Builders of assembly and packing machines need a pneumatic standard cylinder that pushes, lifts and clamps on two-shift lines. It is double-acting, with bore 40, stroke 125, adjustable cushioning at both ends and a piston that magnet-operated switches outside can sense. A fitter must be able to set the cushioning with hand tools, from the side where the hoses arrive, while the cylinder is mounted. The machine guides the load, but misalignment leaves some side force on the rod end. Other strokes will follow and should share most parts. The cylinder must arrive clean inside.

We are a mid-sized pneumatics firm with machining, grinding and assembly in house. Regular suppliers cover castings, forgings, profiles, pressings, mouldings, sintered parts, fasteners, heat treatment, coatings and catalogue seals.

| Target or limit | Value |
|---|---|
| Volume | 10,000 a year |
| Works cost | 35 euros at most |
| Air | filtered, unlubricated; 6 bar working, 12 bar highest |
| Theoretical push at 6 bar | 754 N |
| Payload along the axis | 38 kg |
| Top speed | 1,000 mm/s |
| Side force at the extended rod tip | 50 N |
| Life | 10 million double strokes |
| Surroundings | -10 to +60 °C, occasional splashes |
| Mass | 1.6 kg at most |
| Body cross-section | within 60 x 60 mm |
| Lengths (ISO 6431) | 230 mm over the mounting faces; rod shoulder 30 mm from the front face, drawn in |
| Rod end | M12 x 1.25, 24 mm long; 13 mm spanner |
| Centring bosses | 35 d11; 20 mm long in front, 5.5 mm at the rear |
| Customers' existing mountings | four M6 screws per end on a 40 mm square, entering 12 to 14 mm |
| Air connections | two G1/4, 12 mm of full thread |

**Design reasoning**

## What the load asks for

The bore gives 0.6 MPa x 1,257 mm² = 754 N. Lifting 38 kg takes 373 N, half of that, which leaves force for acceleration and friction. At 12 bar the push is 1,508 N, which the body must carry.

Stopping is harder. At 0.5 m/s the payload carries ½ x 38 x 0.5² = 4.8 J; at 1 m/s it carries 19 J.

## A body for every stroke

| Choice | Options | Decision |
|---|---|---|
| Body | tie rods; solid square profile; round tube with four lobes | Lobes. Tie rods are further parts that change with each stroke. A solid 53.5 mm square weighs 0.75 kg against 0.35 kg and breaks the mass limit. |
| Mounting threads | in the caps; in the cap screws' heads | In the heads. Both sets of screws want the same 40 mm square, and a cap screw can't pass through an M6 thread. |
| End stop | elastic pads alone; air cushion with pads behind it | Air. Stopping 4.8 J in 1.5 mm of pad takes 3.2 kN on average; in 19.4 mm of air it takes 245 N. |
| Caps | milled from billet; die-cast | Die-cast. A front cap's billet weighs over 0.4 kg and most of it becomes chips, which the cost limit won't bear at 20,000 caps a year. |

Only barrel and rod change with the stroke. The tube's 2.5 mm wall sees 1.2 x 20 / 2.5 = 9.6 MPa; 6063-T6 yields at about 200 MPa. Eight M6 screws hold the caps. At 7 N m each pulls about 7 / (0.2 x 0.006) = 5.8 kN, against 1,508 / 4 = 377 N from the air.

## Spending 230 mm

The caps take 23.5 mm each and leave 183 mm of barrel. That holds two spigots of 11.5 mm, two pads standing 1.5 mm proud, a piston stack of 32 mm and the stroke of 125 mm, with nothing over. So the cushion parts sit inside the spigots, and the bosses on the piston run on into the caps.

## Stopping on trapped air

A 20 mm boss on each side of the piston enters a lip seal in the cap. From there the chamber's air can leave only through a 1.8 mm bypass and past a needle. On reversal, supply air lifts the floating seal by 0.7 mm and flows round it, so the piston starts on its full area.

The trapped air acts on 942 mm², the bore less the boss. With 6 bar still driving outward, 38 kg from 0.5 m/s needs (245 + 754) / 942 = 1.06 MPa on average. From 1 m/s it needs (979 + 754) / 942 = 1.84 MPa, more than the 16 bar of the seals. Payload and top speed therefore can't be used together.

Six polyurethane pads at each end take the last contact. Air passes between them.

## Port and needle on one face

The port and the needle share a face, so the fitter reaches the needle beside the hose. They stand 14.4 mm apart, which leaves 2.2 mm of metal between their mouths. The caps are of opposite hand, so both ports lie in one line. Each needle has three turns of travel. Its collar lands on a floor just as the cone shuts, which keeps the screwdriver's force off the seat. A screwed ring stops it from being wound out under pressure.

## Keeping the rod straight

The rod is 16 mm. On a 14 mm rod, flats for a 13 mm spanner would be only 0.5 mm deep.

The oil-soaked bush suits unlubricated air. At full extension it stands 179 mm behind the rod tip and 47.6 mm ahead of the piston's guide ring. A side force of 50 N loads it with 50 x 226.3 / 47.6 = 238 N, or 1.3 MPa. The bush's play alone would let the rod move 0.17 mm sideways at the ring; the ring touches the bore after 0.03 mm, so the rod can't cock in the bush.

## One nut for the piston group

Sleeve, piston and washer are clamped against a shoulder on the rod; the magnet lies between them, held by an O-ring. The nut is also the rear cushion boss, which saves a piece. At 20 N m it clamps with about 20 / (0.2 x 0.010) = 10 kN, well above the 1,267 N pull at 12 bar. The stud's 8.75 mm relief then carries 166 MPa, where 420 steel yields at about 345 MPa even when annealed.

## Materials and processes

| Piece | Material | Process and what it asks |
|---|---|---|
| Barrel | aluminium 6063-T6 | extruded with the screws' core holes, bored, honed, anodised; one constant section |
| Caps | aluminium A380 | die-cast, turned, drilled, tapped; draft, and cores that keep walls thin |
| Cap screws | bolt steel 23MnB4 | cold headed, thread rolled, drilled, tapped, tempered, zinc plated |
| Piston rod | stainless steel 420 | turned, milled, ground, polished; centres in both ends |
| Piston, cushion sleeve | aluminium 6061-T6 | turned; the piston's magnet pocket is milled |
| Coupling (nut and rear boss) | free-cutting steel 11SMnPb30 | turned, tapped, broached, zinc plated; a pilot bore for the broach |
| Magnet washer | steel S355 | stamped, zinc plated; flat, with a plain hole |
| Guide ring | acetal | turned from tube, slit |
| Cushion seals, buffer discs | TPU | injection moulded; 2° draft |
| Needles | brass C360 | turned, slotted |
| Needle retainers | stainless steel 303 | turned, notches milled |
| Port plugs | LDPE | injection moulded |

Rod bush, rod seal, two piston seals, ferrite ring magnet and six O-rings are catalogue parts. The aluminium barrel lets the magnet's field reach the switches. There are no cables; two hoses come from the machine's valve. The rear port extends the rod.

## Assembly and service

1. Press the bush into the front cap and snap in the rod seal. Fit each cap's cushion seal, buffer disc, O-rings, needle and retainer.
2. Dress the piston, stack its group on the rod and tighten the coupling against the spanner flats.
3. Grease the bore and push the piston in over the 20° lead-in.
4. Slide the front cap over the rod and tighten its screws crosswise. Fit the rear cap.
5. Test for leaks, set the cushions and plug the ports.

Medium threadlocker holds the screws, coupling and retainers, and a key still undoes them for service.

## Check against the brief

| Target | Verdict |
|---|---|
| Volume | the processes suit 10,000 a year; machine hours have still to be worked out against capacity |
| Cost | not costed; cast caps, extruded core holes, headed screws and the combined nut and boss serve it, but quotes and machining times must be added up against the 35 euros before release |
| Bore, stroke, push | met: 40 mm, 125 mm, 754 N |
| 38 kg payload | met in force: 373 N is 49% of the push and 59% of the pull at 6 bar |
| 1,000 mm/s | to be tested with light loads; missed with 38 kg, which needs outside shock absorbers; this stays open until the buyer says whether the machines can take them |
| Setting from the hose side | met: a screwdriver up to 6 mm across reaches the needle past a hose fitting up to 22 mm across |
| Switches outside | to be tested: the magnet's field at the barrel's surface |
| Other strokes | met: only barrel and rod change |
| Adjustable cushioning | to be tested; estimated limits at 6 bar are 38 kg from 0.5 m/s level or lifted, and 0.3 m/s lowered |
| 12 bar | missed for the outward cushion: 1,508 / 942 puts 16 bar in the cushion before any load is slowed. Barrel and screws carry the static force. Before release, both 16 bar piston seals, which the model still has, must give way to ones rated above the cushion's peak at 12 bar, which has still to be worked out, and the cushion seals must be tested at that pressure; they must be checked for fit in the present grooves, as the piston stack has no length to spare, and stiffer lips may add friction |
| 50 N side force | met in pressure at low speed: 1.3 MPa on the bush, 0.8 MPa on the ring, where sintered bronze and acetal bear about 10 MPa; wear at speed isn't shown: pressure times speed must be worked out for both over the working cycle, and wear is to be tested |
| Life, unlubricated air, temperature, splashes | to be tested |
| 1.6 kg | met: estimated 1.4 kg |
| 60 x 60 mm | met: 54.5 x 53.5 mm with plugs |
| ISO lengths, rod end, bosses | met: 230 and 30 mm; M12 x 1.25, 24 mm to the shoulder; flats 12.9 mm apart; bosses 34.85 mm, 20 and 5.5 mm long |
| Mountings | met: M6 thread runs from 3.7 to 16.2 mm below the face |
| Ports | met: G1/4, 12 mm of full thread |
| Clean on arrival | both ports plugged against dirt in transit; machined parts must also be washed before assembly, and samples checked for chips |

Weak spots remain. The 40 mm square suits the existing mountings but excludes those to ISO 15552, which use 38 mm. The screw heads press on the castings with 5.8 kN / 34 mm² = 170 MPa, and A380 yields at about 160 MPa. A lower torque or wider heads must bring this down, and loss of preload then needs a test. The castings aren't impregnated, so every cylinder needs its leak test.

design.py (build123d, millimetres) builds the pieces and their assembly, and ends with product, the parts list, where each made piece names the folder of its shop programs. Its other words: bodies: what moves as one, the first standing still; joins: how the copies of a body hold; joints: a tree, each at 0 in the pose drawn; holds_by: the pair that keeps a setting, or hand, or load; loose: taken away before the rest moves; flexible: thin and springy; stops: copies that meet at the end of a range; order: each copy with the way it comes from, and how far; show: about six seconds of the product at work; stands: false if it is held, hung or bolted down; mounted: what a wall, door or bench holds; yearly: how many are made in a year; spec: the ratings, loads, sizes and flows of such a product; drives: what moves each axis; tools: tool points with their payload. Part 1 of 2:

FILE: design.py
"""Its lengths and rod end follow ISO 6431.
Every piece is built about Z. In the caps, Z runs from the mounting face toward the barrel and the port face looks to -Y.
Outlines of round pieces are lists of (radius, z)."""
import math

from build123d import *


# Main sizes
BORE = 40
STROKE = 125
BODY = 105 + STROKE  # ISO 6431, over both mounting faces
SCREW_SQUARE = 40
BREAK, SMALL_BREAK = 0.3, 0.2  # broken edges
LEAD_IN = 0.7  # length of the lead-in of a fit
LEAD_ANGLE = 20  # lead-in for seals
DRILL_POINT, CARBIDE_POINT = 118, 140

# Caps, outside
CAP_LENGTH = 23.5
CAP_SQUARE, CORNER_RADIUS = 53.5, 6
FLAT_WIDTH = 39
FLAT_STEP = 0.25  # the flats stand proud of the rounded corners
NOTCH_DEPTH = 7.5
NOTCH_RADIUS = 7.3
CAST_FILLET = 0.8
PORT_NOTCH_FILLET = 4  # leaves metal round the port's thread
HEAD_SEAT_D = 11.8  # clears that fillet round the screw head
BOSS_D = 34.85  # centring boss, 35 d11 for the 35 H11 bore of a mounting
FRONT_BOSS = 20
REAR_BOSS = 5.5
BOSS_CHAMFER = 0.8
BLIND_D, BLIND_PITCH, BLIND_OUT = 3.5, 21, 23  # pairs of cored holes in the inner face
BLIND_DEPTH = 2.5
DRAFT, CORE_DRAFT, SHALLOW_DRAFT = 1, 2.5, 6  # die-casting draft
FRONT, REAR = -1, 1  # the hand of a cap: the side of X on which its needle lies

# Caps, inside
POCKET_WIDTH, POCKET_IN, POCKET_OUT, POCKET_DEPTH, POCKET_CORNER = 20, 18.5, 24, 18.5, 1.5
CHANNEL_RADIUS, CHANNEL_WIDTH, CHANNEL_DEPTH, HUB_DRAFT = 20.3, 4.2, 17.5, 2.2
CHANNEL_PORT_END, CHANNEL_NEEDLE_END, CHANNEL_STEP = -53, 50, 17  # degrees from the middle of the port face toward the needle
CHANNEL_STEP_DEPTH = 9  # beside the needle; the channel's round ends leave 3 of metal about the port's thread
MOAT_IN, MOAT_OUT, MOAT_DEPTH, MOAT_DRAFT, MOAT_FILLET = 13.2, 15.3, 5.5, 4, 0.6  # cored round the cushion seal's seat; the bypass starts in it
REAR_DISH_D, REAR_DISH_DEPTH = 30, 5
SCREW_HOLE_D = 8.8
SPIGOT_D, SPIGOT_LENGTH, SPIGOT_LEAD = 39.95, 11.5, 1  # 40 f8: it lines the bush up with the bore
CAP_RING = (36, 2)  # O-ring, bore and cord
CAP_GROOVE_D, CAP_GROOVE_WIDTH, CAP_GROOVE_AT = 36.8, 2.7, 3.5
DISC_SEAT_D, DISC_SEAT_DEPTH, DISC_GROOVE_D, DISC_GROOVE_WIDTH = 36.4, 2.5, 37.5, 1.3
RECESS_D, RECESS_DEPTH = 31.5, 5.5  # the cushion seal floats in it
THROAT_D, THROAT_END = 22.5, 5.5  # the cushion boss enters it; it reaches past the port's core hole
SUMP_D, SUMP_FLOOR = 20.2, 2.5  # cast end of the rear throat
WEB_D, WEB = 17, 3  # between rod seal and bush; the bush is pressed home against it
SPIGOT_END = CAP_LENGTH + SPIGOT_LENGTH
DISC_FLOOR = SPIGOT_END - DISC_SEAT_DEPTH
RECESS_FLOOR = DISC_FLOOR - RECESS_DEPTH

# Ports: G1/4 to ISO 228, as deep as ISO 1179-1 asks
PORT_AT, PORT_OFF = 11.5, 5
PORT_THREAD, PORT_PITCH, PORT_CORE = 13.157, 1.337, 11.8
PORT_MOUTH_D, PORT_MOUTH_DEPTH = 13.5, 1
PORT_FULL_THREAD, PORT_TAP_LEAD = 12, 2  # below the mouth; a bottoming tap's lead is 1.5 pitches
PORT_THREAD_DEPTH = PORT_MOUTH_DEPTH + PORT_FULL_THREAD + PORT_TAP_LEAD
PORT_CORE_DEPTH = PORT_THREAD_DEPTH + 2.1  # the core hole opens into the throat

# Needle hole, depths from the port face
NEEDLE_AT, NEEDLE_OFF = 16.5, 8.5
NEEDLE_MOUTH_D = 10.8  # countersunk
RETAINER_THREAD, RETAINER_PITCH, RETAINER_TAP_DEPTH = 10, 0.5, 4.35
RETAINER_SEAT_D, RETAINER_SEAT_DEPTH = 9.5, 5.1
GLAND_D = 7.6
NEEDLE_THREAD, NEEDLE_PITCH, NEEDLE_TAP_DEPTH = 5, 0.5, 15.2
NEEDLE_CORE, NEEDLE_CORE_DEPTH = 4.5, 16
SEAT_D, SEAT_DRILL_DEPTH = 2, 21  # reamed
BYPASS_D, BYPASS_RADIUS = 1.8, (MOAT_IN + MOAT_OUT) / 2
BYPASS_Y = -math.sqrt(BYPASS_RADIUS**2 - NEEDLE_OFF**2)

# Cushion needle and its retainer
NEEDLE_HEAD_D, NEEDLE_HEAD = 6, 2.3
SLOT_WIDTH, SLOT_DEPTH = 1, 1.6
NEEDLE_TRAVEL = 1.5  # from shut to the retainer; it stands half open
COLLAR_D, COLLAR_END_D, COLLAR, COLLAR_LAND = 7.52, 7.3, 3, 0.9
NEEDLE_RING = (6, 1)
NEEDLE_GROOVE_D, NEEDLE_GROOVE_WIDTH = 6, 1.4
NEEDLE_RELIEF_D, NEEDLE_RELIEF, NEEDLE_THREAD_LENGTH = 4.3, 1, 4.6  # eight turns still engage when it is wide open
STEM_D, TIP_D, CONE_ANGLE = 2.6, 1.2, 15
SLOT_ANGLE = {FRONT: 90, REAR: 45}
RETAINER_FACE, RETAINER_BORE = 1.2, 6.2  # its face lies so deep under the port face
KEY_NOTCHES, KEY_NOTCH_D, KEY_NOTCH_ROOT_D = 6, 4, 8.4  # between the teeth on its rim
KEY_NOTCH_DEPTH = 1  # a pronged key screws it in at 1.5 N m
RETAINER_NOSE_D, RETAINER_NOSE = 9.3, 1.5  # it bears on the floor of its seat
RETAINER_RECESS_D, RETAINER_RECESS = 7.7, 0.8  # the needle's collar stops in it
RETAINER_LENGTH = RETAINER_SEAT_DEPTH - RETAINER_FACE
NEEDLE_STOP = RETAINER_SEAT_DEPTH - RETAINER_RECESS
GLAND_DEPTH = NEEDLE_STOP + NEEDLE_TRAVEL + COLLAR  # the collar lands on this floor just as the cone shuts, and keeps the screwdriver's force off the seat

# Port plug
PLUG_D, PLUG_FLANGE, PLUG_DISH_D, PLUG_DISH = 14.6, 1, 10.5, 0.2
PLUG_RIBS, PLUG_RIB_WIDTH, PLUG_GRIP_D, PLUG_GRIP = 6, 0.8, PORT_MOUTH_D + 0.08, 0.9  # ribs that centre it in the port's mouth
PLUG_SKIRT_D, PLUG_SKIRT, PLUG_WALL = PORT_CORE + 0.15, 5, 0.85  # the tapered skirt grips the crests of the port's thread

# Barrel
BARREL_LENGTH = BODY - 2 * CAP_LENGTH
TUBE_D = 45
LOBE_D, LOBE_FILLET = 11, 1
BORE_LEAD = 1.5
LOBE_THREAD_DEPTH = 21

# Cap screw: M6 outside into the barrel, M6 inside for the mountings
SCREW_THREAD, SCREW_PITCH, SCREW_CORE = 6, 1, 5
HEAD_D, HEAD_HEIGHT, HEAD_CHAMFER = 11, 7.3, 0.6
NECK_D, NECK_LENGTH, NECK_CONE, SCREW_LENGTH = 8.3, 12.5, 2.5, 34
SCREW_BLANK_D = SCREW_THREAD - 0.65 * SCREW_PITCH
SOCKET_AF, SOCKET_DEPTH = 6.08, 3.5  # across flats as ISO 4762 has it for a key of 6
MOUNT_DEPTH, MOUNT_CORE_DEPTH = 16, 17.6

# Piston rod: end to ISO 6431, M12 x 1.25
ROD_D = 15.97  # 16 f8
ROD_THREAD, ROD_PITCH, ROD_THREAD_LENGTH = 12, 1.25, 24
ROD_NECK_D, ROD_NECK, ROD_NECK_CONE = 10.4, 2.5, 1.5  # the thread's run-out lies below its root, so that a nut runs up to the shoulder
ROD_OUT = 30  # from the front face to the shoulder, drawn in
ROD_FLATS = 12.9  # 13 h12, for a spanner to ISO 691
ROD_FLAT_LENGTH, ROD_RAMP_ANGLE = 6.5, 30  # the flats run out in ramps that lift the seal's lips and end short of the wiper
ROD_LEAD, ROD_FRONT_LEAD, THREAD_CHAMFER = 1, 1.5, 1
JOURNAL_BORE, JOURNAL_D = 11, 10.96
STUD_THREAD, STUD_PITCH, STUD_CORE, STUD_LENGTH = 10, 1, 9, 14
STUD_RELIEF_D, STUD_RELIEF, STUD_DRAW = 8.75, 2.5, 0.5
CENTRE_D, CENTRE_ANGLE = 2.5, 60  # in both ends, for the tailstock and the grinder
CENTRE_DEPTH = CENTRE_D / 2 / math.tan(math.radians(CENTRE_ANGLE / 2))

# Piston group
PISTON_D, PISTON_FLANGE, PISTON_LAND = 39.2, 2.5, 1.5
LIP_GROOVE_D, LIP_GROOVE_WIDTH, LIP_RING_WIDTH = 32, 3.5, 3.25
GUIDE_D, GUIDE_WALL, GUIDE_WIDTH = 39.94, 1.5, 6.2  # the ring bears in the bore before the rod can cock in its bush
GUIDE_GAP, GUIDE_SCARF = 2, 45
GUIDE_GROOVE_D, GUIDE_GROOVE_WIDTH = GUIDE_D - 2 * GUIDE_WALL, 6.5
PISTON_RING = (11, 1.5)
PISTON_GLAND_D, PISTON_GLAND_DEPTH = 13.4, 2
MAGNET_D, MAGNET_BORE, MAGNET_WIDTH, MAGNET_CHAMFER = 32, 18, 6, 0.5
MAGNET_RING, MAGNET_GAP = (28, 2), 1.5
HUB_D, MAGNET_POCKET_D = 17.5, 32.8  # the skirt round the magnet fills the rear cushion's dead space and bears the washer's rim
WASHER_D, WASHER_BORE, WASHER_THICKNESS = 38, 11.2, 3
CUSHION_D, CUSHION_LENGTH, CUSHION_TAPER, CUSHION_ANGLE = 20, 27, 3, LEAD_ANGLE
SLEEVE_BORE, SLEEVE_FLANGE, SLEEVE_CHAMFER = 16, 3, 0.5
COUPLING_AF, COUPLING_SOCKET, COUPLING_PILOT_D, COUPLING_PILOT = 10.1, 6, 10.3, 7.5  # across flats as ISO 4762 has it for a key of 10
COUPLING_TAP_DEPTH, COUPLING_CORE_DEPTH = 15, 16.5
PISTON_BODY = 2 * (PISTON_FLANGE + LIP_GROOVE_WIDTH + PISTON_LAND) + GUIDE_GROOVE_WIDTH
PISTON_LENGTH = PISTON_BODY + MAGNET_GAP + MAGNET_WIDTH
STACK = PISTON_LENGTH + WASHER_THICKNESS
LIP_GROOVES = (PISTON_FLANGE, PISTON_BODY - PISTON_FLANGE - LIP_GROOVE_WIDTH)
GUIDE_GROOVE = (PISTON_BODY - GUIDE_GROOVE_WIDTH) / 2

# Buffer disc and cushion seal
DISC_BORE, DISC_BEAD_D, DISC_BEAD = 23, 37.4, 1.2
PADS, PAD_IN, PAD_OUT, PAD_ANGLE = 6, 15.7, 17.9, 42  # the pads stand over the ledge that bears the disc
PAD_HEIGHT = (BARREL_LENGTH - STROKE - STACK) / 2 - SPIGOT_LENGTH
CUSHION_SEAL_D, CUSHION_HEEL_D, CUSHION_LIP_D = 25.6, 21.2, 19.2
CUSHION_SEAL_HEIGHT, CUSHION_HEEL, CUSHION_LIP = 3.8, 1.6, 0.8
RIBS, RIB_ROOT_D, RIB_D, RIB_WIDTH, RIB_CORNER, RIB_START, RIB_TOP = 6, 24.6, 31, 1.6, 0.4, 1, 4.8
SEAL_FLOAT = RECESS_DEPTH - RIB_TOP
SOFT_DRAFT = 2

# Rod bush and rod seal
BUSH_BORE, BUSH_D, BUSH_LENGTH, BUSH_CHAMFER = 16.01, 22, 12, 0.4  # ISO 2795; its bore closes to H7 in an H7 seat
BUSH_PRESS = 0.04  # its oversize as sold
ROD_SEAL_D, ROD_SEAL_LENGTH, ROD_SEAL_LEAD = 26, 10.7, 1
SNAP_D, SNAP_AT, SNAP_WIDTH = 28, 2.9, 2.2
SEAL_FLOOR = ROD_SEAL_LENGTH - FRONT_BOSS
BUSH_FLOOR = SEAL_FLOOR + WEB

# Places along the cylinder, from the middle of the barrel, with the rod drawn in
PISTON_FRONT = (STROKE - STACK) / 2
ROD_TIP = -BODY / 2 - ROD_OUT - ROD_THREAD_LENGTH
ROD_SHOULDER = PISTON_FRONT - SLEEVE_FLANGE - ROD_TIP  # this and the next two: from the rod's tip
JOURNAL_END = ROD_SHOULDER + SLEEVE_FLANGE + STACK - STUD_DRAW
ROD_LENGTH = JOURNAL_END + STUD_LENGTH
CORNERS = [(i * SCREW_SQUARE / 2, j * SCREW_SQUARE / 2) for i, j in ((1, 1), (-1, 1), (-1, -1), (1, -1))]
ON_BASE = (Align.CENTER, Align.CENTER, Align.MIN)


def rise(length, angle):
    return length * math.tan(math.radians(angle))


def point_length(d, point=DRILL_POINT):
    """The height of a drill's cone."""
    return rise(d / 2, 90 - point / 2)


def section(outline):
    """The half section of a round piece, to be revolved about Z. A third number rounds that corner."""
    with BuildSketch(Plane.XZ) as half:
        Polygon(*[corner[:2] for corner in outline], align=None)
        for r, z, radius in [corner for corner in outline if len(corner) == 3]:
            fillet(half.vertices().sort_by_distance((r, z, 0))[0], radius)
    return half.sketch


def groove(root_d, outer_d, start, width):
    return section([(root_d / 2, start), (outer_d / 2, start), (outer_d / 2, start + width), (root_d / 2, start + width)])


def drilled(d, depth, point=DRILL_POINT):
    """The end of a drilled hole's outline."""
    return [(d / 2, depth), (0, depth + point_length(d, point))]


# Barrel

def barrel_profile(bore):
    """The extruded section: a tube with four lobes, each with the core hole of an M6 thread."""
    reach = SCREW_SQUARE / math.sqrt(2)
    with BuildSketch() as profile:
        Circle(TUBE_D / 2)
        for angle in (45, 135):
            SlotCenterToCenter(2 * reach, LOBE_D, rotation=angle)
        fillet([v for v in profile.vertices() if abs(math.hypot(v.X, v.Y) - TUBE_D / 2) < 0.01 and min(abs(v.X), abs(v.Y)) > 1], LOBE_FILLET)
        Circle(bore / 2, mode=Mode.SUBTRACT)
        with Locations(*CORNERS):
            Circle(SCREW_CORE / 2, mode=Mode.SUBTRACT)
    return profile.sketch


def make_barrel():
    with BuildPart() as barrel:
        extrude(barrel_profile(BORE), amount=BARREL_LENGTH / 2, both=True)
        for end in (-1, 1):
            face, mouth = end * BARREL_LENGTH / 2, BORE / 2 + rise(BORE_LEAD, LEAD_ANGLE)
            revolve(section([(0, face), (mouth, face), (BORE / 2, face - end * BORE_LEAD), (0, face - end * BORE_LEAD)]), Axis.Z, mode=Mode.SUBTRACT)
            with Locations(Plane((0, 0, face), z_dir=(0, 0, end))), Locations(*CORNERS):
                CounterSinkHole(SCREW_THREAD / 2, SCREW_THREAD / 2 + BREAK, LOBE_THREAD_DEPTH, 90)
    return barrel.part


# Caps

def corner_notch(x, y, floor_fillet):
    """The room for a screw head: open to both sides and to the mounting face."""
    size = 4 * NOTCH_RADIUS
    shift = size / 2 - NOTCH_RADIUS
    with BuildPart() as notch:
        with BuildSketch(Plane.XY.offset(NOTCH_DEPTH)):
            with Locations((x + math.copysign(shift, x), y + math.copysign(shift, y))):
                RectangleRounded(size, size, NOTCH_RADIUS)
        extrude(amount=-2 * NOTCH_DEPTH, taper=-CORE_DRAFT)
        fillet(notch.edges().group_by(Axis.Z)[-1], floor_fillet)
    return notch.part


def cored_pocket():
    """The pocket in one arm of the mounting face; it keeps the casting's walls thin."""
    with BuildPart() as pocket:
        with BuildSketch(Plane.XY.offset(-1)):
            with Locations((0, -POCKET_OUT / 2)):
                Rectangle(POCKET_WIDTH, POCKET_OUT)
        extrude(amount=POCKET_DEPTH + 1, taper=CORE_DRAFT)
        revolve(section([(0, -1), (POCKET_IN, -1), (POCKET_IN + rise(POCKET_DEPTH + 1, HUB_DRAFT), POCKET_DEPTH), (0, POCKET_DEPTH)]), Axis.Z, mode=Mode.SUBTRACT)
        fillet([edge for edge in pocket.edges() if edge.center().Z > 0], POCKET_CORNER)
    return pocket.part


def cored_arc(hand, start, end, depth):
    """A round-ended core beside the hub. Its angles count from the middle of the port face toward the needle."""
    with BuildPart() as core:
        with BuildSketch(Plane.XY.offset(-1)):
            SlotArc(CenterArc((0, 0), CHANNEL_RADIUS, min(hand * start, hand * end) - 90, end - start), CHANNEL_WIDTH)
        extrude(amount=depth + 1, taper=CORE_DRAFT)
        fillet(core.edges().group_by(Axis.Z)[-1], CAST_FILLET)
    return core.part


def cored_channel(hand):
    """Runs round the hub behind the screw heads and joins the pockets. It leaves a boss for the port and a lower one for the needle."""
    deep = cored_arc(hand, CHANNEL_NEEDLE_END, 360 + CHANNEL_PORT_END, CHANNEL_DEPTH)
    shallow = cored_arc(hand, CHANNEL_STEP, 90, CHANNEL_STEP_DEPTH)
    with BuildPart() as channel:
        add([deep, shallow])
    return channel.part


def cap_block(hand, stock=0):
    """The square body as it is cast, with stock on its two end faces. The port face is formed by a slide and has no draft."""
    grown = 2 * rise(stock, DRAFT)
    across, width = CAP_SQUARE + grown, FLAT_WIDTH + grown
    corner = across - 2 * FLAT_STEP
    notches = [corner_notch(x, y, PORT_NOTCH_FILLET if x * hand < 0 and y < 0 else CAST_FILLET) for x, y in CORNERS]
    pocket, channel = cored_pocket(), cored_channel(hand)
    with BuildPart() as block:
        with BuildSketch(Plane.XY.offset(CAP_LENGTH + stock)):
            RectangleRounded(corner, corner, CORNER_RADIUS + grown / 2)
            Rectangle(across, width)
            with Locations((0, -1)):
                Rectangle(width, across + 2)
        extrude(amount=-CAP_LENGTH - 2 * stock, taper=DRAFT)
        split(bisect_by=Plane.XZ.offset(CAP_SQUARE / 2), keep=Keep.BOTTOM)
        add(notches, mode=Mode.SUBTRACT)
        with BuildSketch(Plane.XY.offset(NOTCH_DEPTH)):
            with Locations((-hand * SCREW_SQUARE / 2, -SCREW_SQUARE / 2)):
                Circle(HEAD_SEAT_D / 2)
        extrude(amount=-NOTCH_DEPTH, taper=-SHALLOW_DRAFT, mode=Mode.SUBTRACT)
        with PolarLocations(0, 3, 90, 270):
            add(pocket, mode=Mode.SUBTRACT)
        add(channel, mode=Mode.SUBTRACT)
        with BuildSketch(Plane.XY.offset(CAP_LENGTH + stock)):
            with GridLocations(2 * BLIND_OUT, BLIND_PITCH, 2, 2):
                Circle(BLIND_D / 2 + rise(stock, SHALLOW_DRAFT))
        extrude(amount=-BLIND_DEPTH - stock, taper=SHALLOW_DRAFT, mode=Mode.SUBTRACT)
    return block.part


def boss_outline(length):
    """From the boss's face to the mounting face."""
    return [(BOSS_D / 2 - BOSS_CHAMFER, -length), (BOSS_D / 2, BOSS_CHAMFER - length), (BOSS_D / 2, 0)]


SPIGOT_OUTLINE = [(SPIGOT_D / 2 - rise(SPIGOT_LEAD, LEAD_ANGLE), SPIGOT_END), (SPIGOT_D / 2, SPIGOT_END - SPIGOT_LEAD), (SPIGOT_D / 2, CAP_LENGTH)]
CUSHION_BORE = [(DISC_SEAT_D / 2 + BREAK, SPIGOT_END), (DISC_SEAT_D / 2, SPIGOT_END - BREAK), (DISC_SEAT_D / 2, DISC_FLOOR), (RECESS_D / 2, DISC_FLOOR),
                (RECESS_D / 2, RECESS_FLOOR), (THROAT_D / 2, RECESS_FLOOR), (THROAT_D / 2, THROAT_END)]
BUSH_SEAT = [(BUSH_D / 2, THROAT_END - LEAD_IN), (BUSH_D / 2, BUSH_FLOOR), (WEB_D / 2, BUSH_FLOOR)]
SEAL_SEAT = [(ROD_SEAL_D / 2 + rise(ROD_SEAL_LEAD, LEAD_ANGLE), -FRONT_BOSS), (ROD_SEAL_D / 2, ROD_SEAL_LEAD - FRONT_BOSS),
             (ROD_SEAL_D / 2, SEAL_FLOOR), (WEB_D / 2, SEAL_FLOOR)]
MOAT = [(MOAT_IN, RECESS_FLOOR), (MOAT_IN + rise(MOAT_DEPTH, MOAT_DRAFT), RECESS_FLOOR - MOAT_DEPTH, MOAT_FILLET),
        (MOAT_OUT - rise(MOAT_DEPTH, MOAT_DRAFT), RECESS_FLOOR - MOAT_DEPTH, MOAT_FILLET), (MOAT_OUT, RECESS_FLOOR)]
SUMP = [(SUMP_D / 2, THROAT_END), (SUMP_D / 2 - rise(THROAT_END - SUMP_FLOOR, SHALLOW_DRAFT), SUMP_FLOOR, CAST_FILLET), (0, SUMP_FLOOR)]
REAR_DISH = [(REAR_DISH_D / 2, -REAR_BOSS), (REAR_DISH_D / 2 - rise(REAR_DISH_DEPTH, SHALLOW_DRAFT), REAR_DISH_DEPTH - REAR_BOSS, CAST_FILLET),
             (0, REAR_DISH_DEPTH - REAR_BOSS)]
PORT_HOLE = [(0, 0), (PORT_MOUTH_D / 2, 0), (PORT_MOUTH_D / 2, PORT_MOUTH_DEPTH), (PORT_THREAD / 2, PORT_MOUTH_DEPTH), (PORT_THREAD / 2, PORT_THREAD_DEPTH),
             (PORT_CORE / 2, PORT_THREAD_DEPTH), *drilled(PORT_CORE, PORT_CORE_DEPTH, CARBIDE_POINT)]
SEAT_DEPTH = NEEDLE_CORE_DEPTH + point_length(NEEDLE_CORE - SEAT_D, CARBIDE_POINT)
NEEDLE_HOLE = [(0, 0), (NEEDLE_MOUTH_D / 2, 0), (RETAINER_THREAD / 2, (NEEDLE_MOUTH_D - RETAINER_THREAD) / 2), (RETAINER_THREAD / 2, RETAINER_TAP_DEPTH),
               (RETAINER_SEAT_D / 2, RETAINER_TAP_DEPTH), (RETAINER_SEAT_D / 2, RETAINER_SEAT_DEPTH), (GLAND_D / 2 + SMALL_BREAK, RETAINER_SEAT_DEPTH),
               (GLAND_D / 2, RETAINER_SEAT_DEPTH + rise(SMALL_BREAK, 60)), (GLAND_D / 2, GLAND_DEPTH),
               (NEEDLE_THREAD / 2, GLAND_DEPTH), (NEEDLE_THREAD / 2, NEEDLE_TAP_DEPTH), (NEEDLE_CORE / 2, NEEDLE_TAP_DEPTH),
               (NEEDLE_CORE / 2, NEEDLE_CORE_DEPTH), (SEAT_D / 2, SEAT_DEPTH), *drilled(SEAT_D, SEAT_DRILL_DEPTH)]


def port_place(hand):
    """On the port face, with Z into the cap."""
    return Location((-hand * PORT_OFF, -CAP_SQUARE / 2, PORT_AT), (-90, 0, 0))


def needle_place(hand):
    return Location((hand * NEEDLE_OFF, -CAP_SQUARE / 2, NEEDLE_AT), (-90, 0, 0))


def cap(hand, boss):
    """What both caps share: body, boss, spigot, cushion bore, screw holes, port, needle hole and bypass."""
    block = cap_block(hand)
    port, needle = (Solid.revolve(section(hole).face(), 360, Axis.Z) for hole in (PORT_HOLE, NEEDLE_HOLE))
    with BuildPart() as body:
        add(block)
        revolve(section([(0, -boss), *boss_outline(boss), (0, 0)]), Axis.Z)
        revolve(section([(0, SPIGOT_END), *SPIGOT_OUTLINE, (0, CAP_LENGTH)]), Axis.Z)
        revolve(groove(CAP_GROOVE_D, BORE, CAP_LENGTH + CAP_GROOVE_AT, CAP_GROOVE_WIDTH), Axis.Z, mode=Mode.SUBTRACT)
        revolve(section([(0, SPIGOT_END), *CUSHION_BORE, (0, THROAT_END)]), Axis.Z, mode=Mode.SUBTRACT)
        revolve(groove(RECESS_D, DISC_GROOVE_D, DISC_FLOOR, DISC_GROOVE_WIDTH), Axis.Z, mode=Mode.SUBTRACT)
        revolve(section(MOAT), Axis.Z, mode=Mode.SUBTRACT)
        with Locations(Plane.XY.offset(CAP_LENGTH)), Locations(*CORNERS):
            Hole(SCREW_HOLE_D / 2, CAP_LENGTH - NOTCH_DEPTH + 1)
        with Locations(port_place(hand)):
            add(port, mode=Mode.SUBTRACT)
        with Locations(needle_place(hand)):
            add(needle, mode=Mode.SUBTRACT)
        with Locations((hand * NEEDLE_OFF, BYPASS_Y, NEEDLE_AT)):
            Cylinder(BYPASS_D / 2, DISC_FLOOR - NEEDLE_AT, align=ON_BASE, mode=Mode.SUBTRACT)
    return body.part


def make_front_cap():
    body = cap(FRONT, FRONT_BOSS)
    with BuildPart() as front:
        add(body)
        revolve(section([(0, THROAT_END), CUSHION_BORE[-1], *BUSH_SEAT, *SEAL_SEAT[::-1], (0, -FRONT_BOSS)]), Axis.Z, mode=Mode.SUBTRACT)
        revolve(groove(WEB_D, SNAP_D, SNAP_AT - FRONT_BOSS, SNAP_WIDTH), Axis.Z, mode=Mode.SUBTRACT)
    return front.part


def make_rear_cap():
    body = cap(REAR, REAR_BOSS)
    with BuildPart() as rear:
        add(body)
        revolve(section([(0, THROAT_END), *SUMP]), Axis.Z, mode=Mode.SUBTRACT)
        revolve(section([(0, -REAR_BOSS), *REAR_DISH]), Axis.Z, mode=Mode.SUBTRACT)
    return rear.part


# Cap screw: z = 0 is the face that bears on the cap

SCREW_HEAD = [(0, HEAD_HEIGHT), (HEAD_D / 2 - HEAD_CHAMFER, HEAD_HEIGHT), (HEAD_D / 2, HEAD_HEIGHT - HEAD_CHAMFER), (HEAD_D / 2, 0), (NECK_D / 2 + SMALL_BREAK, 0),
              (NECK_D / 2, -SMALL_BREAK), (NECK_D / 2, -NECK_LENGTH), (SCREW_BLANK_D / 2, -NECK_LENGTH - NECK_CONE)]
SCREW_THREAD_END = -NECK_LENGTH - NECK_CONE - SCREW_PITCH


def make_cap_screw():
    shank = [(SCREW_BLANK_D / 2, SCREW_THREAD_END), (SCREW_THREAD / 2, SCREW_THREAD_END), (SCREW_THREAD / 2, -SCREW_LENGTH), (0, -SCREW_LENGTH)]
    mount = [(0, 0), (SCREW_THREAD / 2, 0), (SCREW_THREAD / 2, MOUNT_DEPTH), (SCREW_CORE / 2, MOUNT_DEPTH), *drilled(SCREW_CORE, MOUNT_CORE_DEPTH)]
    with BuildPart() as screw:
        revolve(section(SCREW_HEAD + shank), Axis.Z)
        with BuildSketch(Plane.XY.offset(HEAD_HEIGHT)):
            RegularPolygon(SOCKET_AF / 2, 6, major_radius=False)
        extrude(amount=-SOCKET_DEPTH, mode=Mode.SUBTRACT)
        revolve(section([(r, HEAD_HEIGHT - depth) for r, depth in mount]), Axis.Z, mode=Mode.SUBTRACT)
    return screw.part


# Rod and piston group: Z points to the rear

ROD_FRONT_END = [(ROD_THREAD / 2 - THREAD_CHAMFER, 0), (ROD_THREAD / 2, THREAD_CHAMFER), (ROD_THREAD / 2, ROD_THREAD_LENGTH),
                 (ROD_D / 2 - rise(ROD_FRONT_LEAD, ROD_RAMP_ANGLE), ROD_THREAD_LENGTH), (ROD_D / 2, ROD_THREAD_LENGTH + ROD_FRONT_LEAD)]
ROD_RUN_OUT = [(ROD_THREAD / 2, ROD_THREAD_LENGTH - ROD_NECK - ROD_NECK_CONE), (ROD_NECK_D / 2, ROD_THREAD_LENGTH - ROD_NECK), (ROD_NECK_D / 2, ROD_THREAD_LENGTH)]
ROD_REAR_END = [(STUD_THREAD / 2 - THREAD_CHAMFER, ROD_LENGTH), (STUD_THREAD / 2, ROD_LENGTH - THREAD_CHAMFER), (STUD_THREAD / 2, JOURNAL_END),
                (JOURNAL_D / 2, JOURNAL_END - ROD_LEAD), (JOURNAL_D / 2, ROD_SHOULDER),
                (ROD_D / 2 - BREAK, ROD_SHOULDER), (ROD_D / 2, ROD_SHOULDER - BREAK)]


def make_piston_rod():
    flat, flat_end, beyond = ROD_FLATS / 2, ROD_THREAD_LENGTH + ROD_FLAT_LENGTH, ROD_D - ROD_FLATS
    ramped_flat = [(flat, ROD_THREAD_LENGTH), (flat + beyond, ROD_THREAD_LENGTH), (flat + beyond, flat_end + rise(beyond, 90 - ROD_RAMP_ANGLE)), (flat, flat_end)]
    with BuildPart() as rod:
        revolve(section([(0, CENTRE_DEPTH), (CENTRE_D / 2, 0), *ROD_FRONT_END, *ROD_REAR_END[::-1], (CENTRE_D / 2, ROD_LENGTH), (0, ROD_LENGTH - CENTRE_DEPTH)]), Axis.Z)
        revolve(section([*ROD_RUN_OUT, (ROD_THREAD / 2, ROD_THREAD_LENGTH)]), Axis.Z, mode=Mode.SUBTRACT)
        revolve(groove(STUD_RELIEF_D, ROD_D, JOURNAL_END, STUD_RELIEF), Axis.Z, mode=Mode.SUBTRACT)
        with BuildSketch(Plane.XZ):
            Polygon(*ramped_flat, align=None)
            mirror(about=Plane.YZ)
        extrude(amount=ROD_D, both=True, mode=Mode.SUBTRACT)
    return rod.part


PISTON_OUTLINE = [(PISTON_D / 2 - BREAK, PISTON_LENGTH), (PISTON_D / 2, PISTON_LENGTH - BREAK), (PISTON_D / 2, BREAK), (PISTON_D / 2 - BREAK, 0)]
PISTON_GLAND = [(PISTON_GLAND_D / 2 + SMALL_BREAK, 0), (PISTON_GLAND_D / 2, 2 * SMALL_BREAK), (PISTON_GLAND_D / 2, PISTON_GLAND_DEPTH), (JOURNAL_BORE / 2, PISTON_GLAND_DEPTH)]


def make_piston():
    with BuildPart() as piston:
        revolve(section([*PISTON_OUTLINE, *PISTON_GLAND, (JOURNAL_BORE / 2, PISTON_LENGTH)]), Axis.Z)
        for start in LIP_GROOVES:
            revolve(groove(LIP_GROOVE_D, BORE, start, LIP_GROOVE_WIDTH), Axis.Z, mode=Mode.SUBTRACT)
        revolve(groove(GUIDE_GROOVE_D, BORE, GUIDE_GROOVE, GUIDE_GROOVE_WIDTH), Axis.Z, mode=Mode.SUBTRACT)
        revolve(section([(HUB_D / 2 - BREAK, PISTON_LENGTH), (HUB_D / 2, PISTON_LENGTH - BREAK), (HUB_D / 2, PISTON_BODY), (MAGNET_POCKET_D / 2, PISTON_BODY),
                         (MAGNET_POCKET_D / 2, PISTON_LENGTH - BREAK), (MAGNET_POCKET_D / 2 + BREAK, PISTON_LENGTH)]), Axis.Z, mode=Mode.SUBTRACT)
    return piston.part


# Both cushion bosses: z = 0 bears on the piston group, the tapered nose points to +Z
CUSHION_OUTLINE = [(CUSHION_D / 2 - rise(CUSHION_TAPER, CUSHION_ANGLE), CUSHION_LENGTH), (CUSHION_D / 2, CUSHION_LENGTH - CUSHION_TAPER), (CUSHION_D / 2, 0)]
SLEEVE_INSIDE = [(SLEEVE_BORE / 2 + BREAK, CUSHION_LENGTH), (SLEEVE_BORE / 2, CUSHION_LENGTH - BREAK), (SLEEVE_BORE / 2, SLEEVE_FLANGE),
                 (JOURNAL_BORE / 2 + SLEEVE_CHAMFER, SLEEVE_FLANGE), (JOURNAL_BORE / 2, SLEEVE_FLANGE - SLEEVE_CHAMFER), (JOURNAL_BORE / 2, 0)]


def make_cushion_sleeve():
    with BuildPart() as sleeve:
        revolve(section(CUSHION_OUTLINE + SLEEVE_INSIDE[::-1]), Axis.Z)
    return sleeve.part


def make_coupling():
    """The nut of the piston group and the rear cushion boss. A wall between thread and socket keeps the cushion's air in."""
    pilot_floor = CUSHION_LENGTH - COUPLING_PILOT
    inside = [(STUD_THREAD / 2 + BREAK, 0), (STUD_THREAD / 2, BREAK), (STUD_THREAD / 2, COUPLING_TAP_DEPTH), (STUD_CORE / 2, COUPLING_TAP_DEPTH),
              *drilled(STUD_CORE, COUPLING_CORE_DEPTH, CARBIDE_POINT), (0, pilot_floor), (COUPLING_PILOT_D / 2, pilot_floor), (COUPLING_PILOT_D / 2, CUSHION_LENGTH)]
    with BuildPart() as coupling:
        revolve(section(CUSHION_OUTLINE + inside), Axis.Z)
        with BuildSketch(Plane.XY.offset(CUSHION_LENGTH)):
            RegularPolygon(COUPLING_AF / 2, 6, major_radius=False)
        extrude(amount=-COUPLING_SOCKET, mode=Mode.SUBTRACT)
    return coupling.part


def make_magnet_washer():
    with BuildPart() as washer:
        Cylinder(WASHER_D / 2, WASHER_THICKNESS, align=ON_BASE)
        Hole(WASHER_BORE / 2)
    return washer.part


def make_guide_ring():
    """Its slanted slit lies toward -Y."""
    with BuildPart() as ring:
        Cylinder(GUIDE_D / 2, GUIDE_WIDTH)
        Hole(GUIDE_GROOVE_D / 2)
        with BuildSketch(Plane.XZ):
            Rectangle(GUIDE_GAP, 3 * GUIDE_WIDTH, rotation=GUIDE_SCARF)
        extrude(amount=GUIDE_D, mode=Mode.SUBTRACT)
    return ring.part


# Cushion: z = 0 lies on the floor of the piece's seat in the cap

def make_cushion_seal():
    """The lip grips the cushion boss. Air from the port lifts the heel off its seat and passes between the ribs."""
    outer, lip, top = CUSHION_SEAL_D / 2, CUSHION_LIP_D / 2, CUSHION_SEAL_HEIGHT
    wall = outer - CUSHION_LIP
    with BuildPart() as seal:
        revolve(section([(CUSHION_HEEL_D / 2, 0), (outer - rise(top, SOFT_DRAFT), 0), (outer, top), (wall, top), (wall - BREAK, CUSHION_HEEL),
                         (wall - CUSHION_LIP, CUSHION_HEEL), (lip + CUSHION_LIP, top), (lip, top)]), Axis.Z)
        with BuildSketch(Plane.XY.offset(top)) as ribs:
            with PolarLocations((RIB_ROOT_D + RIB_D) / 4, RIBS):
                RectangleRounded((RIB_D - RIB_ROOT_D) / 2, RIB_WIDTH, RIB_CORNER)
        extrude(ribs.sketch, amount=RIB_TOP - top, taper=SOFT_DRAFT)
        extrude(ribs.sketch, amount=RIB_START - top, taper=SOFT_DRAFT)
    return seal.part


def make_buffer_disc():
    """The piston's end stop. Its bead snaps into the spigot, it keeps the cushion seal in, and air passes between its pads."""
    rim, bead, bore, top = DISC_SEAT_D / 2, DISC_BEAD_D / 2, DISC_BORE / 2, DISC_SEAT_DEPTH
    with BuildPart() as disc:
        revolve(section([(bore + rise(DISC_BEAD, SOFT_DRAFT), 0), (rim - SMALL_BREAK, 0), (bead, DISC_BEAD - BREAK), (bead, DISC_BEAD), (rim, DISC_BEAD),
                         (rim - rise(top - DISC_BEAD, SOFT_DRAFT), top), (bore + rise(top - DISC_BEAD, SOFT_DRAFT), top), (bore, DISC_BEAD)]), Axis.Z)
        with BuildSketch(Plane.XY.offset(top)):
            with PolarLocations(0, PADS):
                SlotArc(CenterArc((0, 0), (PAD_IN + PAD_OUT) / 2, -PAD_ANGLE / 2, PAD_ANGLE), PAD_OUT - PAD_IN)
        extrude(amount=PAD_HEIGHT, taper=SOFT_DRAFT)
    return disc.part


# Needle: z = 0 is the slotted face, the cone points to +Z

NEEDLE_SET = NEEDLE_STOP + NEEDLE_TRAVEL / 2 - NEEDLE_HEAD  # the slotted face under the port face
COLLAR_END = NEEDLE_HEAD + COLLAR
NEEDLE_GROOVE = NEEDLE_HEAD + COLLAR_LAND
NEEDLE_THREAD_END = COLLAR_END + NEEDLE_RELIEF + NEEDLE_THREAD_LENGTH
CONE_START = SEAT_DEPTH - NEEDLE_SET - NEEDLE_TRAVEL / 2 - rise((STEM_D - SEAT_D) / 2, 90 - CONE_ANGLE)
NEEDLE_LENGTH = CONE_START + rise((STEM_D - TIP_D) / 2, 90 - CONE_ANGLE)
NEEDLE_OUTLINE = [(TIP_D / 2, NEEDLE_LENGTH), (STEM_D / 2, CONE_START), (STEM_D / 2, NEEDLE_THREAD_END), (NEEDLE_THREAD / 2 - BREAK, NEEDLE_THREAD_END),
                  (NEEDLE_THREAD / 2, NEEDLE_THREAD_END - BREAK), (NEEDLE_THREAD / 2, COLLAR_END), (COLLAR_END_D / 2 - SMALL_BREAK, COLLAR_END),
                  (COLLAR_END_D / 2, COLLAR_END - SMALL_BREAK), (COLLAR_END_D / 2, NEEDLE_GROOVE + 2 * BREAK), (COLLAR_D / 2, NEEDLE_GROOVE + BREAK), (COLLAR_D / 2, 0)]


def make_cushion_needle():
    with BuildPart() as needle:
        revolve(section([(0, NEEDLE_LENGTH), *NEEDLE_OUTLINE, (0, 0)]), Axis.Z)
        revolve(groove(NEEDLE_HEAD_D, GLAND_D, 0, NEEDLE_HEAD), Axis.Z, mode=Mode.SUBTRACT)
        revolve(groove(NEEDLE_GROOVE_D, GLAND_D, NEEDLE_GROOVE, NEEDLE_GROOVE_WIDTH), Axis.Z, mode=Mode.SUBTRACT)
        revolve(groove(NEEDLE_RELIEF_D, GLAND_D, COLLAR_END, NEEDLE_RELIEF), Axis.Z, mode=Mode.SUBTRACT)
        Box(SLOT_WIDTH, GLAND_D, SLOT_DEPTH, align=ON_BASE, mode=Mode.SUBTRACT)
    return needle.part


RETAINER_THREAD_END = RETAINER_LENGTH - RETAINER_NOSE
RETAINER_OUTLINE = [(RETAINER_NOSE_D / 2 - SMALL_BREAK, RETAINER_LENGTH), (RETAINER_NOSE_D / 2, RETAINER_LENGTH - SMALL_BREAK),
                    (RETAINER_NOSE_D / 2, RETAINER_THREAD_END + (RETAINER_THREAD - RETAINER_NOSE_D) / 2), (RETAINER_THREAD / 2, RETAINER_THREAD_END), (RETAINER_THREAD / 2, 0)]
KEY_NOTCH_RADIUS = (KEY_NOTCH_ROOT_D + KEY_NOTCH_D) / 2


def make_needle_retainer():
    """A toothed ring that is screwed in over the needle's collar; z = 0 is its outer face."""
    stop = RETAINER_LENGTH - RETAINER_RECESS
    with BuildPart() as retainer:
        revolve(section([(RETAINER_BORE / 2, stop), (RETAINER_RECESS_D / 2, stop), (RETAINER_RECESS_D / 2, RETAINER_LENGTH), *RETAINER_OUTLINE, (RETAINER_BORE / 2, 0)]), Axis.Z)
        with PolarLocations(KEY_NOTCH_RADIUS, KEY_NOTCHES):
            Cylinder(KEY_NOTCH_D / 2, KEY_NOTCH_DEPTH, align=ON_BASE, mode=Mode.SUBTRACT)
    return retainer.part


def make_port_plug():
    """z = 0 lies on the port face, the skirt points to +Z."""
    flange, grip, skirt = PLUG_D / 2, PLUG_GRIP_D / 2, PLUG_SKIRT_D / 2
    lean, floor = rise(PLUG_SKIRT, SOFT_DRAFT), PLUG_DISH - PLUG_FLANGE
    with BuildPart() as plug:
        revolve(section([(0, floor), (PLUG_DISH_D / 2 - 2 * PLUG_DISH, floor), (PLUG_DISH_D / 2, -PLUG_FLANGE),
                         (flange - rise(PLUG_FLANGE, SOFT_DRAFT), -PLUG_FLANGE, PLUG_FLANGE / 2),
                         (flange, 0), (skirt, 0, BREAK), (skirt - lean / 2, PLUG_SKIRT), (skirt - PLUG_WALL, PLUG_SKIRT),
                         (skirt - PLUG_WALL - lean / 2, floor + PLUG_FLANGE, BREAK), (0, floor + PLUG_FLANGE)]), Axis.Z)
        rib = section([(skirt - BREAK, 0), (grip, 0), (grip, PLUG_GRIP - BREAK), (grip - BREAK, PLUG_GRIP), (skirt - BREAK, PLUG_GRIP)])
        for k in range(PLUG_RIBS):
            revolve(rib.rotate(Axis.Z, 360 * (k + 0.25) / PLUG_RIBS), Axis.Z, math.degrees(PLUG_RIB_WIDTH / grip))
    return plug.part


# Bought parts

def make_o_ring(bore, cord):
    with BuildPart() as ring:
        Torus((bore + cord) / 2, cord / 2)
    return ring.part


def make_rod_bush():
    with BuildPart() as bush:
        Cylinder((BUSH_D + BUSH_PRESS) / 2, BUSH_LENGTH, align=ON_BASE)
        Hole(BUSH_BORE / 2)
        chamfer(bush.edges().filter_by(GeomType.CIRCLE), BUSH_CHAMFER)
    return bush.part


def make_ring_magnet():
    with BuildPart() as magnet:
        Cylinder(MAGNET_D / 2, MAGNET_WIDTH, align=ON_BASE)
        Hole(MAGNET_BORE / 2)
        chamfer(magnet.edges().filter_by(GeomType.CIRCLE), MAGNET_CHAMFER)
    return magnet.part


LIP_PRESS = 0.5  # by so much a free lip stands into the face that it seals


def make_rod_seal():
    """Wiper lip at z = 0, snap bead outside, and two pressure lips that open to +Z."""
    r, big, end = ROD_D / 2, ROD_SEAL_D / 2, ROD_SEAL_LENGTH
    bead, snap_end = SNAP_D / 2 - 0.1, SNAP_AT + SNAP_WIDTH
    with BuildPart() as seal:
        revolve(section([(r - LIP_PRESS, 0.3), (r + 0.5, 0.3), (r + 1.8, 2), (r + 2.8, 2), (r + 3.2, 0.5), (big, 0.5), (big, SNAP_AT), (bead, SNAP_AT),
                         (bead, SNAP_AT + 0.8), (big, snap_end), (big, end - 3), (big + LIP_PRESS, end - 1), (big - 0.3, end), (big - 1.3, end),
                         (big - 2, end - 3.5), (r + 2, end - 3.5), (r + 1, end - 0.5), (r + 0.3, end - 0.5), (r - LIP_PRESS, end - 1.3),
                         (r + 0.4, end - 4.5), (r + 0.4, 2.5)]), Axis.Z)
    return seal.part


def make_piston_seal():
    """A U-cup: heel at z = 0, lips toward +Z."""
    r, big, end = LIP_GROOVE_D / 2, BORE / 2, LIP_RING_WIDTH
    with BuildPart() as seal:
        revolve(section([(r + 0.1, 0), (big - 0.5, 0), (big - 0.4, 1.5), (big + LIP_PRESS, end - 0.5), (big - 0.1, end), (big - 0.7, end), (big - 1.6, 1.8),
                         (r + 1.5, 1.8), (r + 0.8, end), (r + 0.1, end), (r - LIP_PRESS, end - 0.5), (r + 0.1, 1.5)]), Axis.Z)
    return seal.part


# Assembly: the cylinder lies on its side, rod to -x, ports to -y

AXIS_HEIGHT = CAP_SQUARE / 2
ENDS = (FRONT, REAR)


def along(x, way=1):
    """On the cylinder's axis at x, with Z toward way * x."""
    return Location((x, 0, AXIS_HEIGHT), (0, 90 * way, 0))


def in_cap(hand, z=0):
    return along(hand * (BODY / 2 - z), -hand)


def in_needle_hole(hand, depth, angle=0):
    return in_cap(hand) * needle_place(hand) * Location((0, 0, depth), (0, 0, angle))

if __name__ == "__main__":
    cap_screw, buffer_disc, cushion_seal, piston_seal = make_cap_screw(), make_buffer_disc(), make_cushion_seal(), make_piston_seal()
    needle, retainer, plug = make_cushion_needle(), make_needle_retainer(), make_port_plug()
    cap_ring, needle_ring = make_o_ring(*CAP_RING), make_o_ring(*NEEDLE_RING)
    assembly = Compound(children=[
        along(0) * make_barrel(),  # Barrel-1
        in_cap(FRONT) * make_front_cap(),  # Front cap-1
        in_cap(REAR) * make_rear_cap(),  # Rear cap-1
        *[along(end * (BODY / 2 - NOTCH_DEPTH), end) * Pos(x, y) * cap_screw for end in ENDS for x, y in CORNERS],  # Cap screw
        in_cap(FRONT, BUSH_FLOOR) * make_rod_bush(),  # Rod bush-1
        in_cap(FRONT, -FRONT_BOSS) * make_rod_seal(),  # Rod seal-1
        *[in_cap(end, CAP_LENGTH + CAP_GROOVE_AT + CAP_GROOVE_WIDTH / 2) * cap_ring for end in ENDS],  # Cap O-ring
        *[in_cap(end, RECESS_FLOOR) * cushion_seal for end in ENDS],  # Cushion seal
        *[in_cap(end, DISC_FLOOR) * buffer_disc for end in ENDS],  # Buffer disc
        *[in_needle_hole(end, NEEDLE_SET, SLOT_ANGLE[end]) * needle for end in ENDS],  # Cushion needle
        *[in_needle_hole(end, NEEDLE_SET + NEEDLE_GROOVE + NEEDLE_GROOVE_WIDTH / 2) * needle_ring for end in ENDS],  # Needle O-ring
        *[in_needle_hole(end, RETAINER_FACE) * retainer for end in ENDS],  # Needle retainer
        *[in_cap(end) * port_place(end) * plug for end in ENDS],  # Port plug
        along(ROD_TIP) * make_piston_rod(),  # Piston rod-1
        along(PISTON_FRONT, -1) * make_cushion_sleeve(),  # Cushion sleeve-1
        along(PISTON_FRONT) * make_piston(),  # Piston-1
        along(PISTON_FRONT + PISTON_GLAND_DEPTH / 2) * make_o_ring(*PISTON_RING),  # Piston O-ring-1
        along(PISTON_FRONT + LIP_GROOVES[0] + LIP_GROOVE_WIDTH, -1) * piston_seal,  # Piston seal-1
        along(PISTON_FRONT + LIP_GROOVES[1]) * piston_seal,  # Piston seal-2
        along(PISTON_FRONT + PISTON_BODY / 2) * make_guide_ring(),  # Guide ring-1
        along(PISTON_FRONT + PISTON_BODY + MAGNET_GAP / 2) * make_o_ring(*MAGNET_RING),  # Magnet O-ring-1
        along(PISTON_FRONT + PISTON_BODY + MAGNET_GAP) * make_ring_magnet(),  # Ring magnet-1
        along(PISTON_FRONT + PISTON_LENGTH) * make_magnet_washer(),  # Magnet washer-1
        along(PISTON_FRONT + STACK) * make_coupling(),  # Coupling-1
    ])


def spot(place):
    return [round(v, 3) for v in place.position]


def thread(male, d, pitch, start, end):
    return {"male": male, "d": d, "pitch": pitch, "from": list(start), "to": list(end)}


def needle_thread(hand):
    return thread(False, NEEDLE_THREAD, NEEDLE_PITCH, *(spot(needle_place(hand) * Pos(0, 0, depth)) for depth in (GLAND_DEPTH, NEEDLE_TAP_DEPTH)))


def retainer_thread(hand):
    return thread(False, RETAINER_THREAD, RETAINER_PITCH, *(spot(needle_place(hand) * Pos(0, 0, depth)) for depth in (0, RETAINER_TAP_DEPTH)))


def port_thread(hand):
    return thread(False, PORT_THREAD, PORT_PITCH, *(spot(port_place(hand) * Pos(0, 0, depth)) for depth in (PORT_MOUTH_DEPTH, PORT_THREAD_DEPTH)))


def in_port(hand):
    return spot(in_cap(hand) * port_place(hand) * Pos(0, 0, PORT_FULL_THREAD))


def in_chamber(hand):
    return spot(in_cap(hand, SPIGOT_END + PAD_HEIGHT / 2) * Pos(0, (DISC_BORE + 2 * PAD_IN) / 4, 0))


def o_ring(size):
    return {"bought": "ORING {}x{}".format(*size), "material": "rubber NBR", "finish": "black rubber"}


def put(copies, way, travel):
    return {"put": [copies] if isinstance(copies, str) else copies, "from": way, "travel": travel}


def cap_steps(n, inward):
    """Seals, buffer and needle go into a cap on the bench; last, the retainer is screwed in over the needle."""
    return [put(f"Cushion seal-{n}", inward, 15), put(f"Buffer disc-{n}", inward, 10), put(f"Cap O-ring-{n}", inward, 15),
            {"group": f"needle {n}", "steps": [{"put": [f"Cushion needle-{n}"]}, put(f"Needle O-ring-{n}", PORT_SIDE, 8)]},
            put(f"@needle {n}", PORT_SIDE, 25), put(f"Needle retainer-{n}", PORT_SIDE, 10)]


TO_FRONT, TO_REAR, PORT_SIDE = [-1, 0, 0], [1, 0, 0], [0, -1, 0]
SIDES = ((1, FRONT, "front", "Front cap-1"), (2, REAR, "rear", "Rear cap-1"))
CAST_FINISH = "#959397 blasted cast aluminium"  # the turned bosses and faces stay bright
WORKING_BAR, HIGHEST_BAR = 6, 12
CUSHIONED = 19  # the last part of the stroke, with a boss in its seal
UNPLUG = 15
PUSH = round(WORKING_BAR / 10 * math.pi * BORE**2 / 4)
PEAK = PUSH * HIGHEST_BAR // WORKING_BAR
CAP_SCREWS = [f"Cap screw-{n}" for n in range(1, 9)]
NEEDLE_TURN = 360 * NEEDLE_TRAVEL / 2 / NEEDLE_PITCH

product = {
    "name": "Pneumatic standard cylinder, bore 40, stroke 125, adjustable cushioning",
    "yearly": 10000,
    "pieces": {
        "Barrel": {"folder": "barrel", "material": "aluminium 6063-T6", "finish": "anodised aluminium",
                   "threads": [thread(False, SCREW_THREAD, SCREW_PITCH, (x, y, end * BARREL_LENGTH / 2), (x, y, end * (BARREL_LENGTH / 2 - LOBE_THREAD_DEPTH)))
                               for end in ENDS for x, y in CORNERS]},
        "Front cap": {"folder": "front_cap", "material": "aluminium A380", "finish": CAST_FINISH, "threads": [needle_thread(FRONT), retainer_thread(FRONT), port_thread(FRONT)]},
        "Rear cap": {"folder": "rear_cap", "material": "aluminium A380", "finish": CAST_FINISH, "threads": [needle_thread(REAR), retainer_thread(REAR), port_thread(REAR)]},
        "Cap screw": {"folder": "cap_screw", "material": "bolt steel 23MnB4", "finish": "zinc steel",
                      "threads": [thread(True, SCREW_THREAD, SCREW_PITCH, (0, 0, SCREW_THREAD_END), (0, 0, -SCREW_LENGTH)),
                                  thread(False, SCREW_THREAD, SCREW_PITCH, (0, 0, HEAD_HEIGHT - SOCKET_DEPTH), (0, 0, HEAD_HEIGHT - MOUNT_DEPTH))]},
        "Piston rod": {"folder": "piston_rod", "material": "stainless steel 420", "finish": "stainless steel",
                       "threads": [thread(True, ROD_THREAD, ROD_PITCH, (0, 0, 0), (0, 0, ROD_THREAD_LENGTH - ROD_NECK)),
                                   thread(True, STUD_THREAD, STUD_PITCH, (0, 0, JOURNAL_END + STUD_RELIEF), (0, 0, ROD_LENGTH))]},
        "Piston": {"folder": "piston", "material": "aluminium 6061-T6", "finish": "aluminium"},
        "Cushion sleeve": {"folder": "cushion_sleeve", "material": "aluminium 6061-T6", "finish": "aluminium"},
        "Coupling": {"folder": "coupling", "material": "free-cutting steel 11SMnPb30", "finish": "zinc steel",
                     "threads": [thread(False, STUD_THREAD, STUD_PITCH, (0, 0, 0), (0, 0, COUPLING_TAP_DEPTH))]},
        "Magnet washer": {"folder": "magnet_washer", "material": "structural steel S355", "finish": "zinc steel"},
        "Guide ring": {"folder": "guide_ring", "material": "acetal (POM)", "finish": "white plastic", "flexible": True},
        "Cushion seal": {"folder": "cushion_seal", "material": "TPU", "finish": "green plastic"},  # 90 Shore A
        "Buffer disc": {"folder": "buffer_disc", "material": "TPU", "finish": "black plastic"},  # 95 Shore A: it gives 0.2 at 6 bar
        "Cushion needle": {"folder": "cushion_needle", "material": "brass C360", "finish": "brass",
                           "threads": [thread(True, NEEDLE_THREAD, NEEDLE_PITCH, (0, 0, COLLAR_END + NEEDLE_RELIEF), (0, 0, NEEDLE_THREAD_END))]},
        "Needle retainer": {"folder": "needle_retainer", "material": "stainless steel 303", "finish": "stainless steel",
                            "threads": [thread(True, RETAINER_THREAD, RETAINER_PITCH, (0, 0, 0), (0, 0, RETAINER_THREAD_END))]},
        "Port plug": {"folder": "port_plug", "material": "LDPE", "finish": "#cfd1cc plastic", "flexible": True},
        "Rod bush": {"bought": "sintered bronze bush 16 x 22 x 12", "material": "sintered bronze SINT-A50, oil-soaked", "finish": "bronze, brass-coloured", "grams": 14.2},
        "Rod seal": {"bought": "pneumatic rod seal with wiper 16 x 26 x 10.7, polyurethane, 16 bar", "material": "TPU", "finish": "black rubber", "grams": 3.5},
        "Piston seal": {"bought": "pneumatic piston seal 40 x 32 x 3.25, polyurethane u-cup, 16 bar", "material": "TPU", "finish": "blue", "grams": 1.3},
        "Ring magnet": {"bought": "ferrite ring magnet 32 x 18 x 6, magnetised along", "material": "hard ferrite", "finish": "blackened grey ferrite", "grams": 16.2},
        "Cap O-ring": o_ring(CAP_RING),
        "Needle O-ring": o_ring(NEEDLE_RING),
        "Piston O-ring": o_ring(PISTON_RING),
        "Magnet O-ring": o_ring(MAGNET_RING),
    },
    "bodies": {
        "frame": ["Barrel-1", "Front cap-1", "Rear cap-1"],
        "rod": ["Piston rod-1", "Cushion sleeve-1", "Piston-1", "Piston O-ring-1", "Piston seal-1", "Piston seal-2", "Guide ring-1",
                "Magnet O-ring-1", "Ring magnet-1", "Magnet washer-1", "Coupling-1"],
        **{f"{side} needle": [f"Cushion needle-{n}", f"Needle O-ring-{n}"] for n, end, side, cap_copy in SIDES},
        **{f"{side} cushion seal": [f"Cushion seal-{n}"] for n, end, side, cap_copy in SIDES},
        **{f"{side} plug": [f"Port plug-{n}"] for n, end, side, cap_copy in SIDES},
    },
    # The coupling clamps sleeve, piston and washer against the rod's shoulder at 20 N m; the screws clamp the caps to the barrel at 7 N m.
    "joins": [
        ["Rod bush-1", "Front cap-1", "press"],
        ["Rod seal-1", "Front cap-1", "snap"],
        ["Guide ring-1", "Piston-1", "snap"],
        *[[f"Buffer disc-{n}", cap_copy, "snap"] for n, end, side, cap_copy in SIDES],
        # The glue is threadlocker of medium strength, which a key undoes for service
        ["Coupling-1", "Piston rod-1", "glue"],
        *[[screw, "Barrel-1", "glue"] for screw in CAP_SCREWS],
        *[[f"Needle retainer-{n}", cap_copy, "glue"] for n, end, side, cap_copy in SIDES],
    ],
    "joints": [
        # Air drives the slide. The turn is free and endless, with only the seals' friction against it.
        {"name": "rod", "type": "turn-slide", "on": "frame", "moves": "rod", "at": spot(in_cap(FRONT)), "axis": TO_FRONT, "range": {"slide": [0, STROKE]}},
        *[{"name": f"{side} cushion", "type": "screw", "on": "frame", "moves": f"{side} needle", "at": spot(in_needle_hole(end, GLAND_DEPTH)), "axis": PORT_SIDE,
           "pitch": NEEDLE_PITCH, "range": [-NEEDLE_TURN, NEEDLE_TURN], "holds_by": [f"Needle O-ring-{n}", cap_copy]} for n, end, side, cap_copy in SIDES],
        # A cushion seal can also turn in its recess
        *[{"name": f"{side} check", "type": "slide", "on": "frame", "moves": f"{side} cushion seal", "at": spot(in_cap(end, RECESS_FLOOR)), "axis": [-end, 0, 0],
           "range": [0, SEAL_FLOAT], "holds_by": "load"} for n, end, side, cap_copy in SIDES],
        *[{"name": f"{side} unplug", "type": "slide", "on": "frame", "moves": f"{side} plug", "at": spot(in_cap(end) * port_place(end)), "axis": PORT_SIDE,
           "range": [0, UNPLUG], "loose": True} for n, end, side, cap_copy in SIDES],
    ],
    "stops": [
        {"joint": "rod.slide", "at": 0, "between": ["Magnet washer-1", "Buffer disc-2"]},
        {"joint": "rod.slide", "at": STROKE, "between": ["Piston-1", "Buffer disc-1"]},
        *[{"joint": f"{side} check", "at": 0, "between": [f"Cushion seal-{n}", cap_copy]} for n, end, side, cap_copy in SIDES],
        *[{"joint": f"{side} check", "at": SEAL_FLOAT, "between": [f"Cushion seal-{n}", f"Buffer disc-{n}"]} for n, end, side, cap_copy in SIDES],
        *[{"joint": f"{side} cushion", "at": -NEEDLE_TURN, "between": [f"Cushion needle-{n}", cap_copy]} for n, end, side, cap_copy in SIDES],
        *[{"joint": f"{side} cushion", "at": NEEDLE_TURN, "between": [f"Cushion needle-{n}", f"Needle retainer-{n}"]} for n, end, side, cap_copy in SIDES],
    ],
    # The only supply is air, from the machine's valve: the rear port extends the rod, the front port draws it in. Nothing is electric.
    # Rated and peak are the push at 6 and 12 bar; it pulls with 633 and 1267 N
    # Payload and top speed don't hold together. At 6 bar a cushion stops 38 kg from 500 mm/s, level or lifted (5 J), and from 300 lowered,
    # or 6 kg from 1000 mm/s; its air then stays under the seals' 16 bar. Beyond that the machine needs shock absorbers.
    "drives": [{"joint": "rod.slide", "by": ["Barrel-1", "Piston-1"], "rated": PUSH, "peak": PEAK, "speed": 1000, "brake": False}],
    # The payload is half of the thrust, lifted along the axis; across the axis the machine's guide carries it
    "tools": [{"on": "Piston rod-1", "at": spot(along(ROD_TIP)), "payload_kg": 38}],
    # It lies as it is delivered. At work, feet, a flange or a pivot are bolted to the inner threads of the cap screws.
    "stands": False, "mounted": CAP_SCREWS,
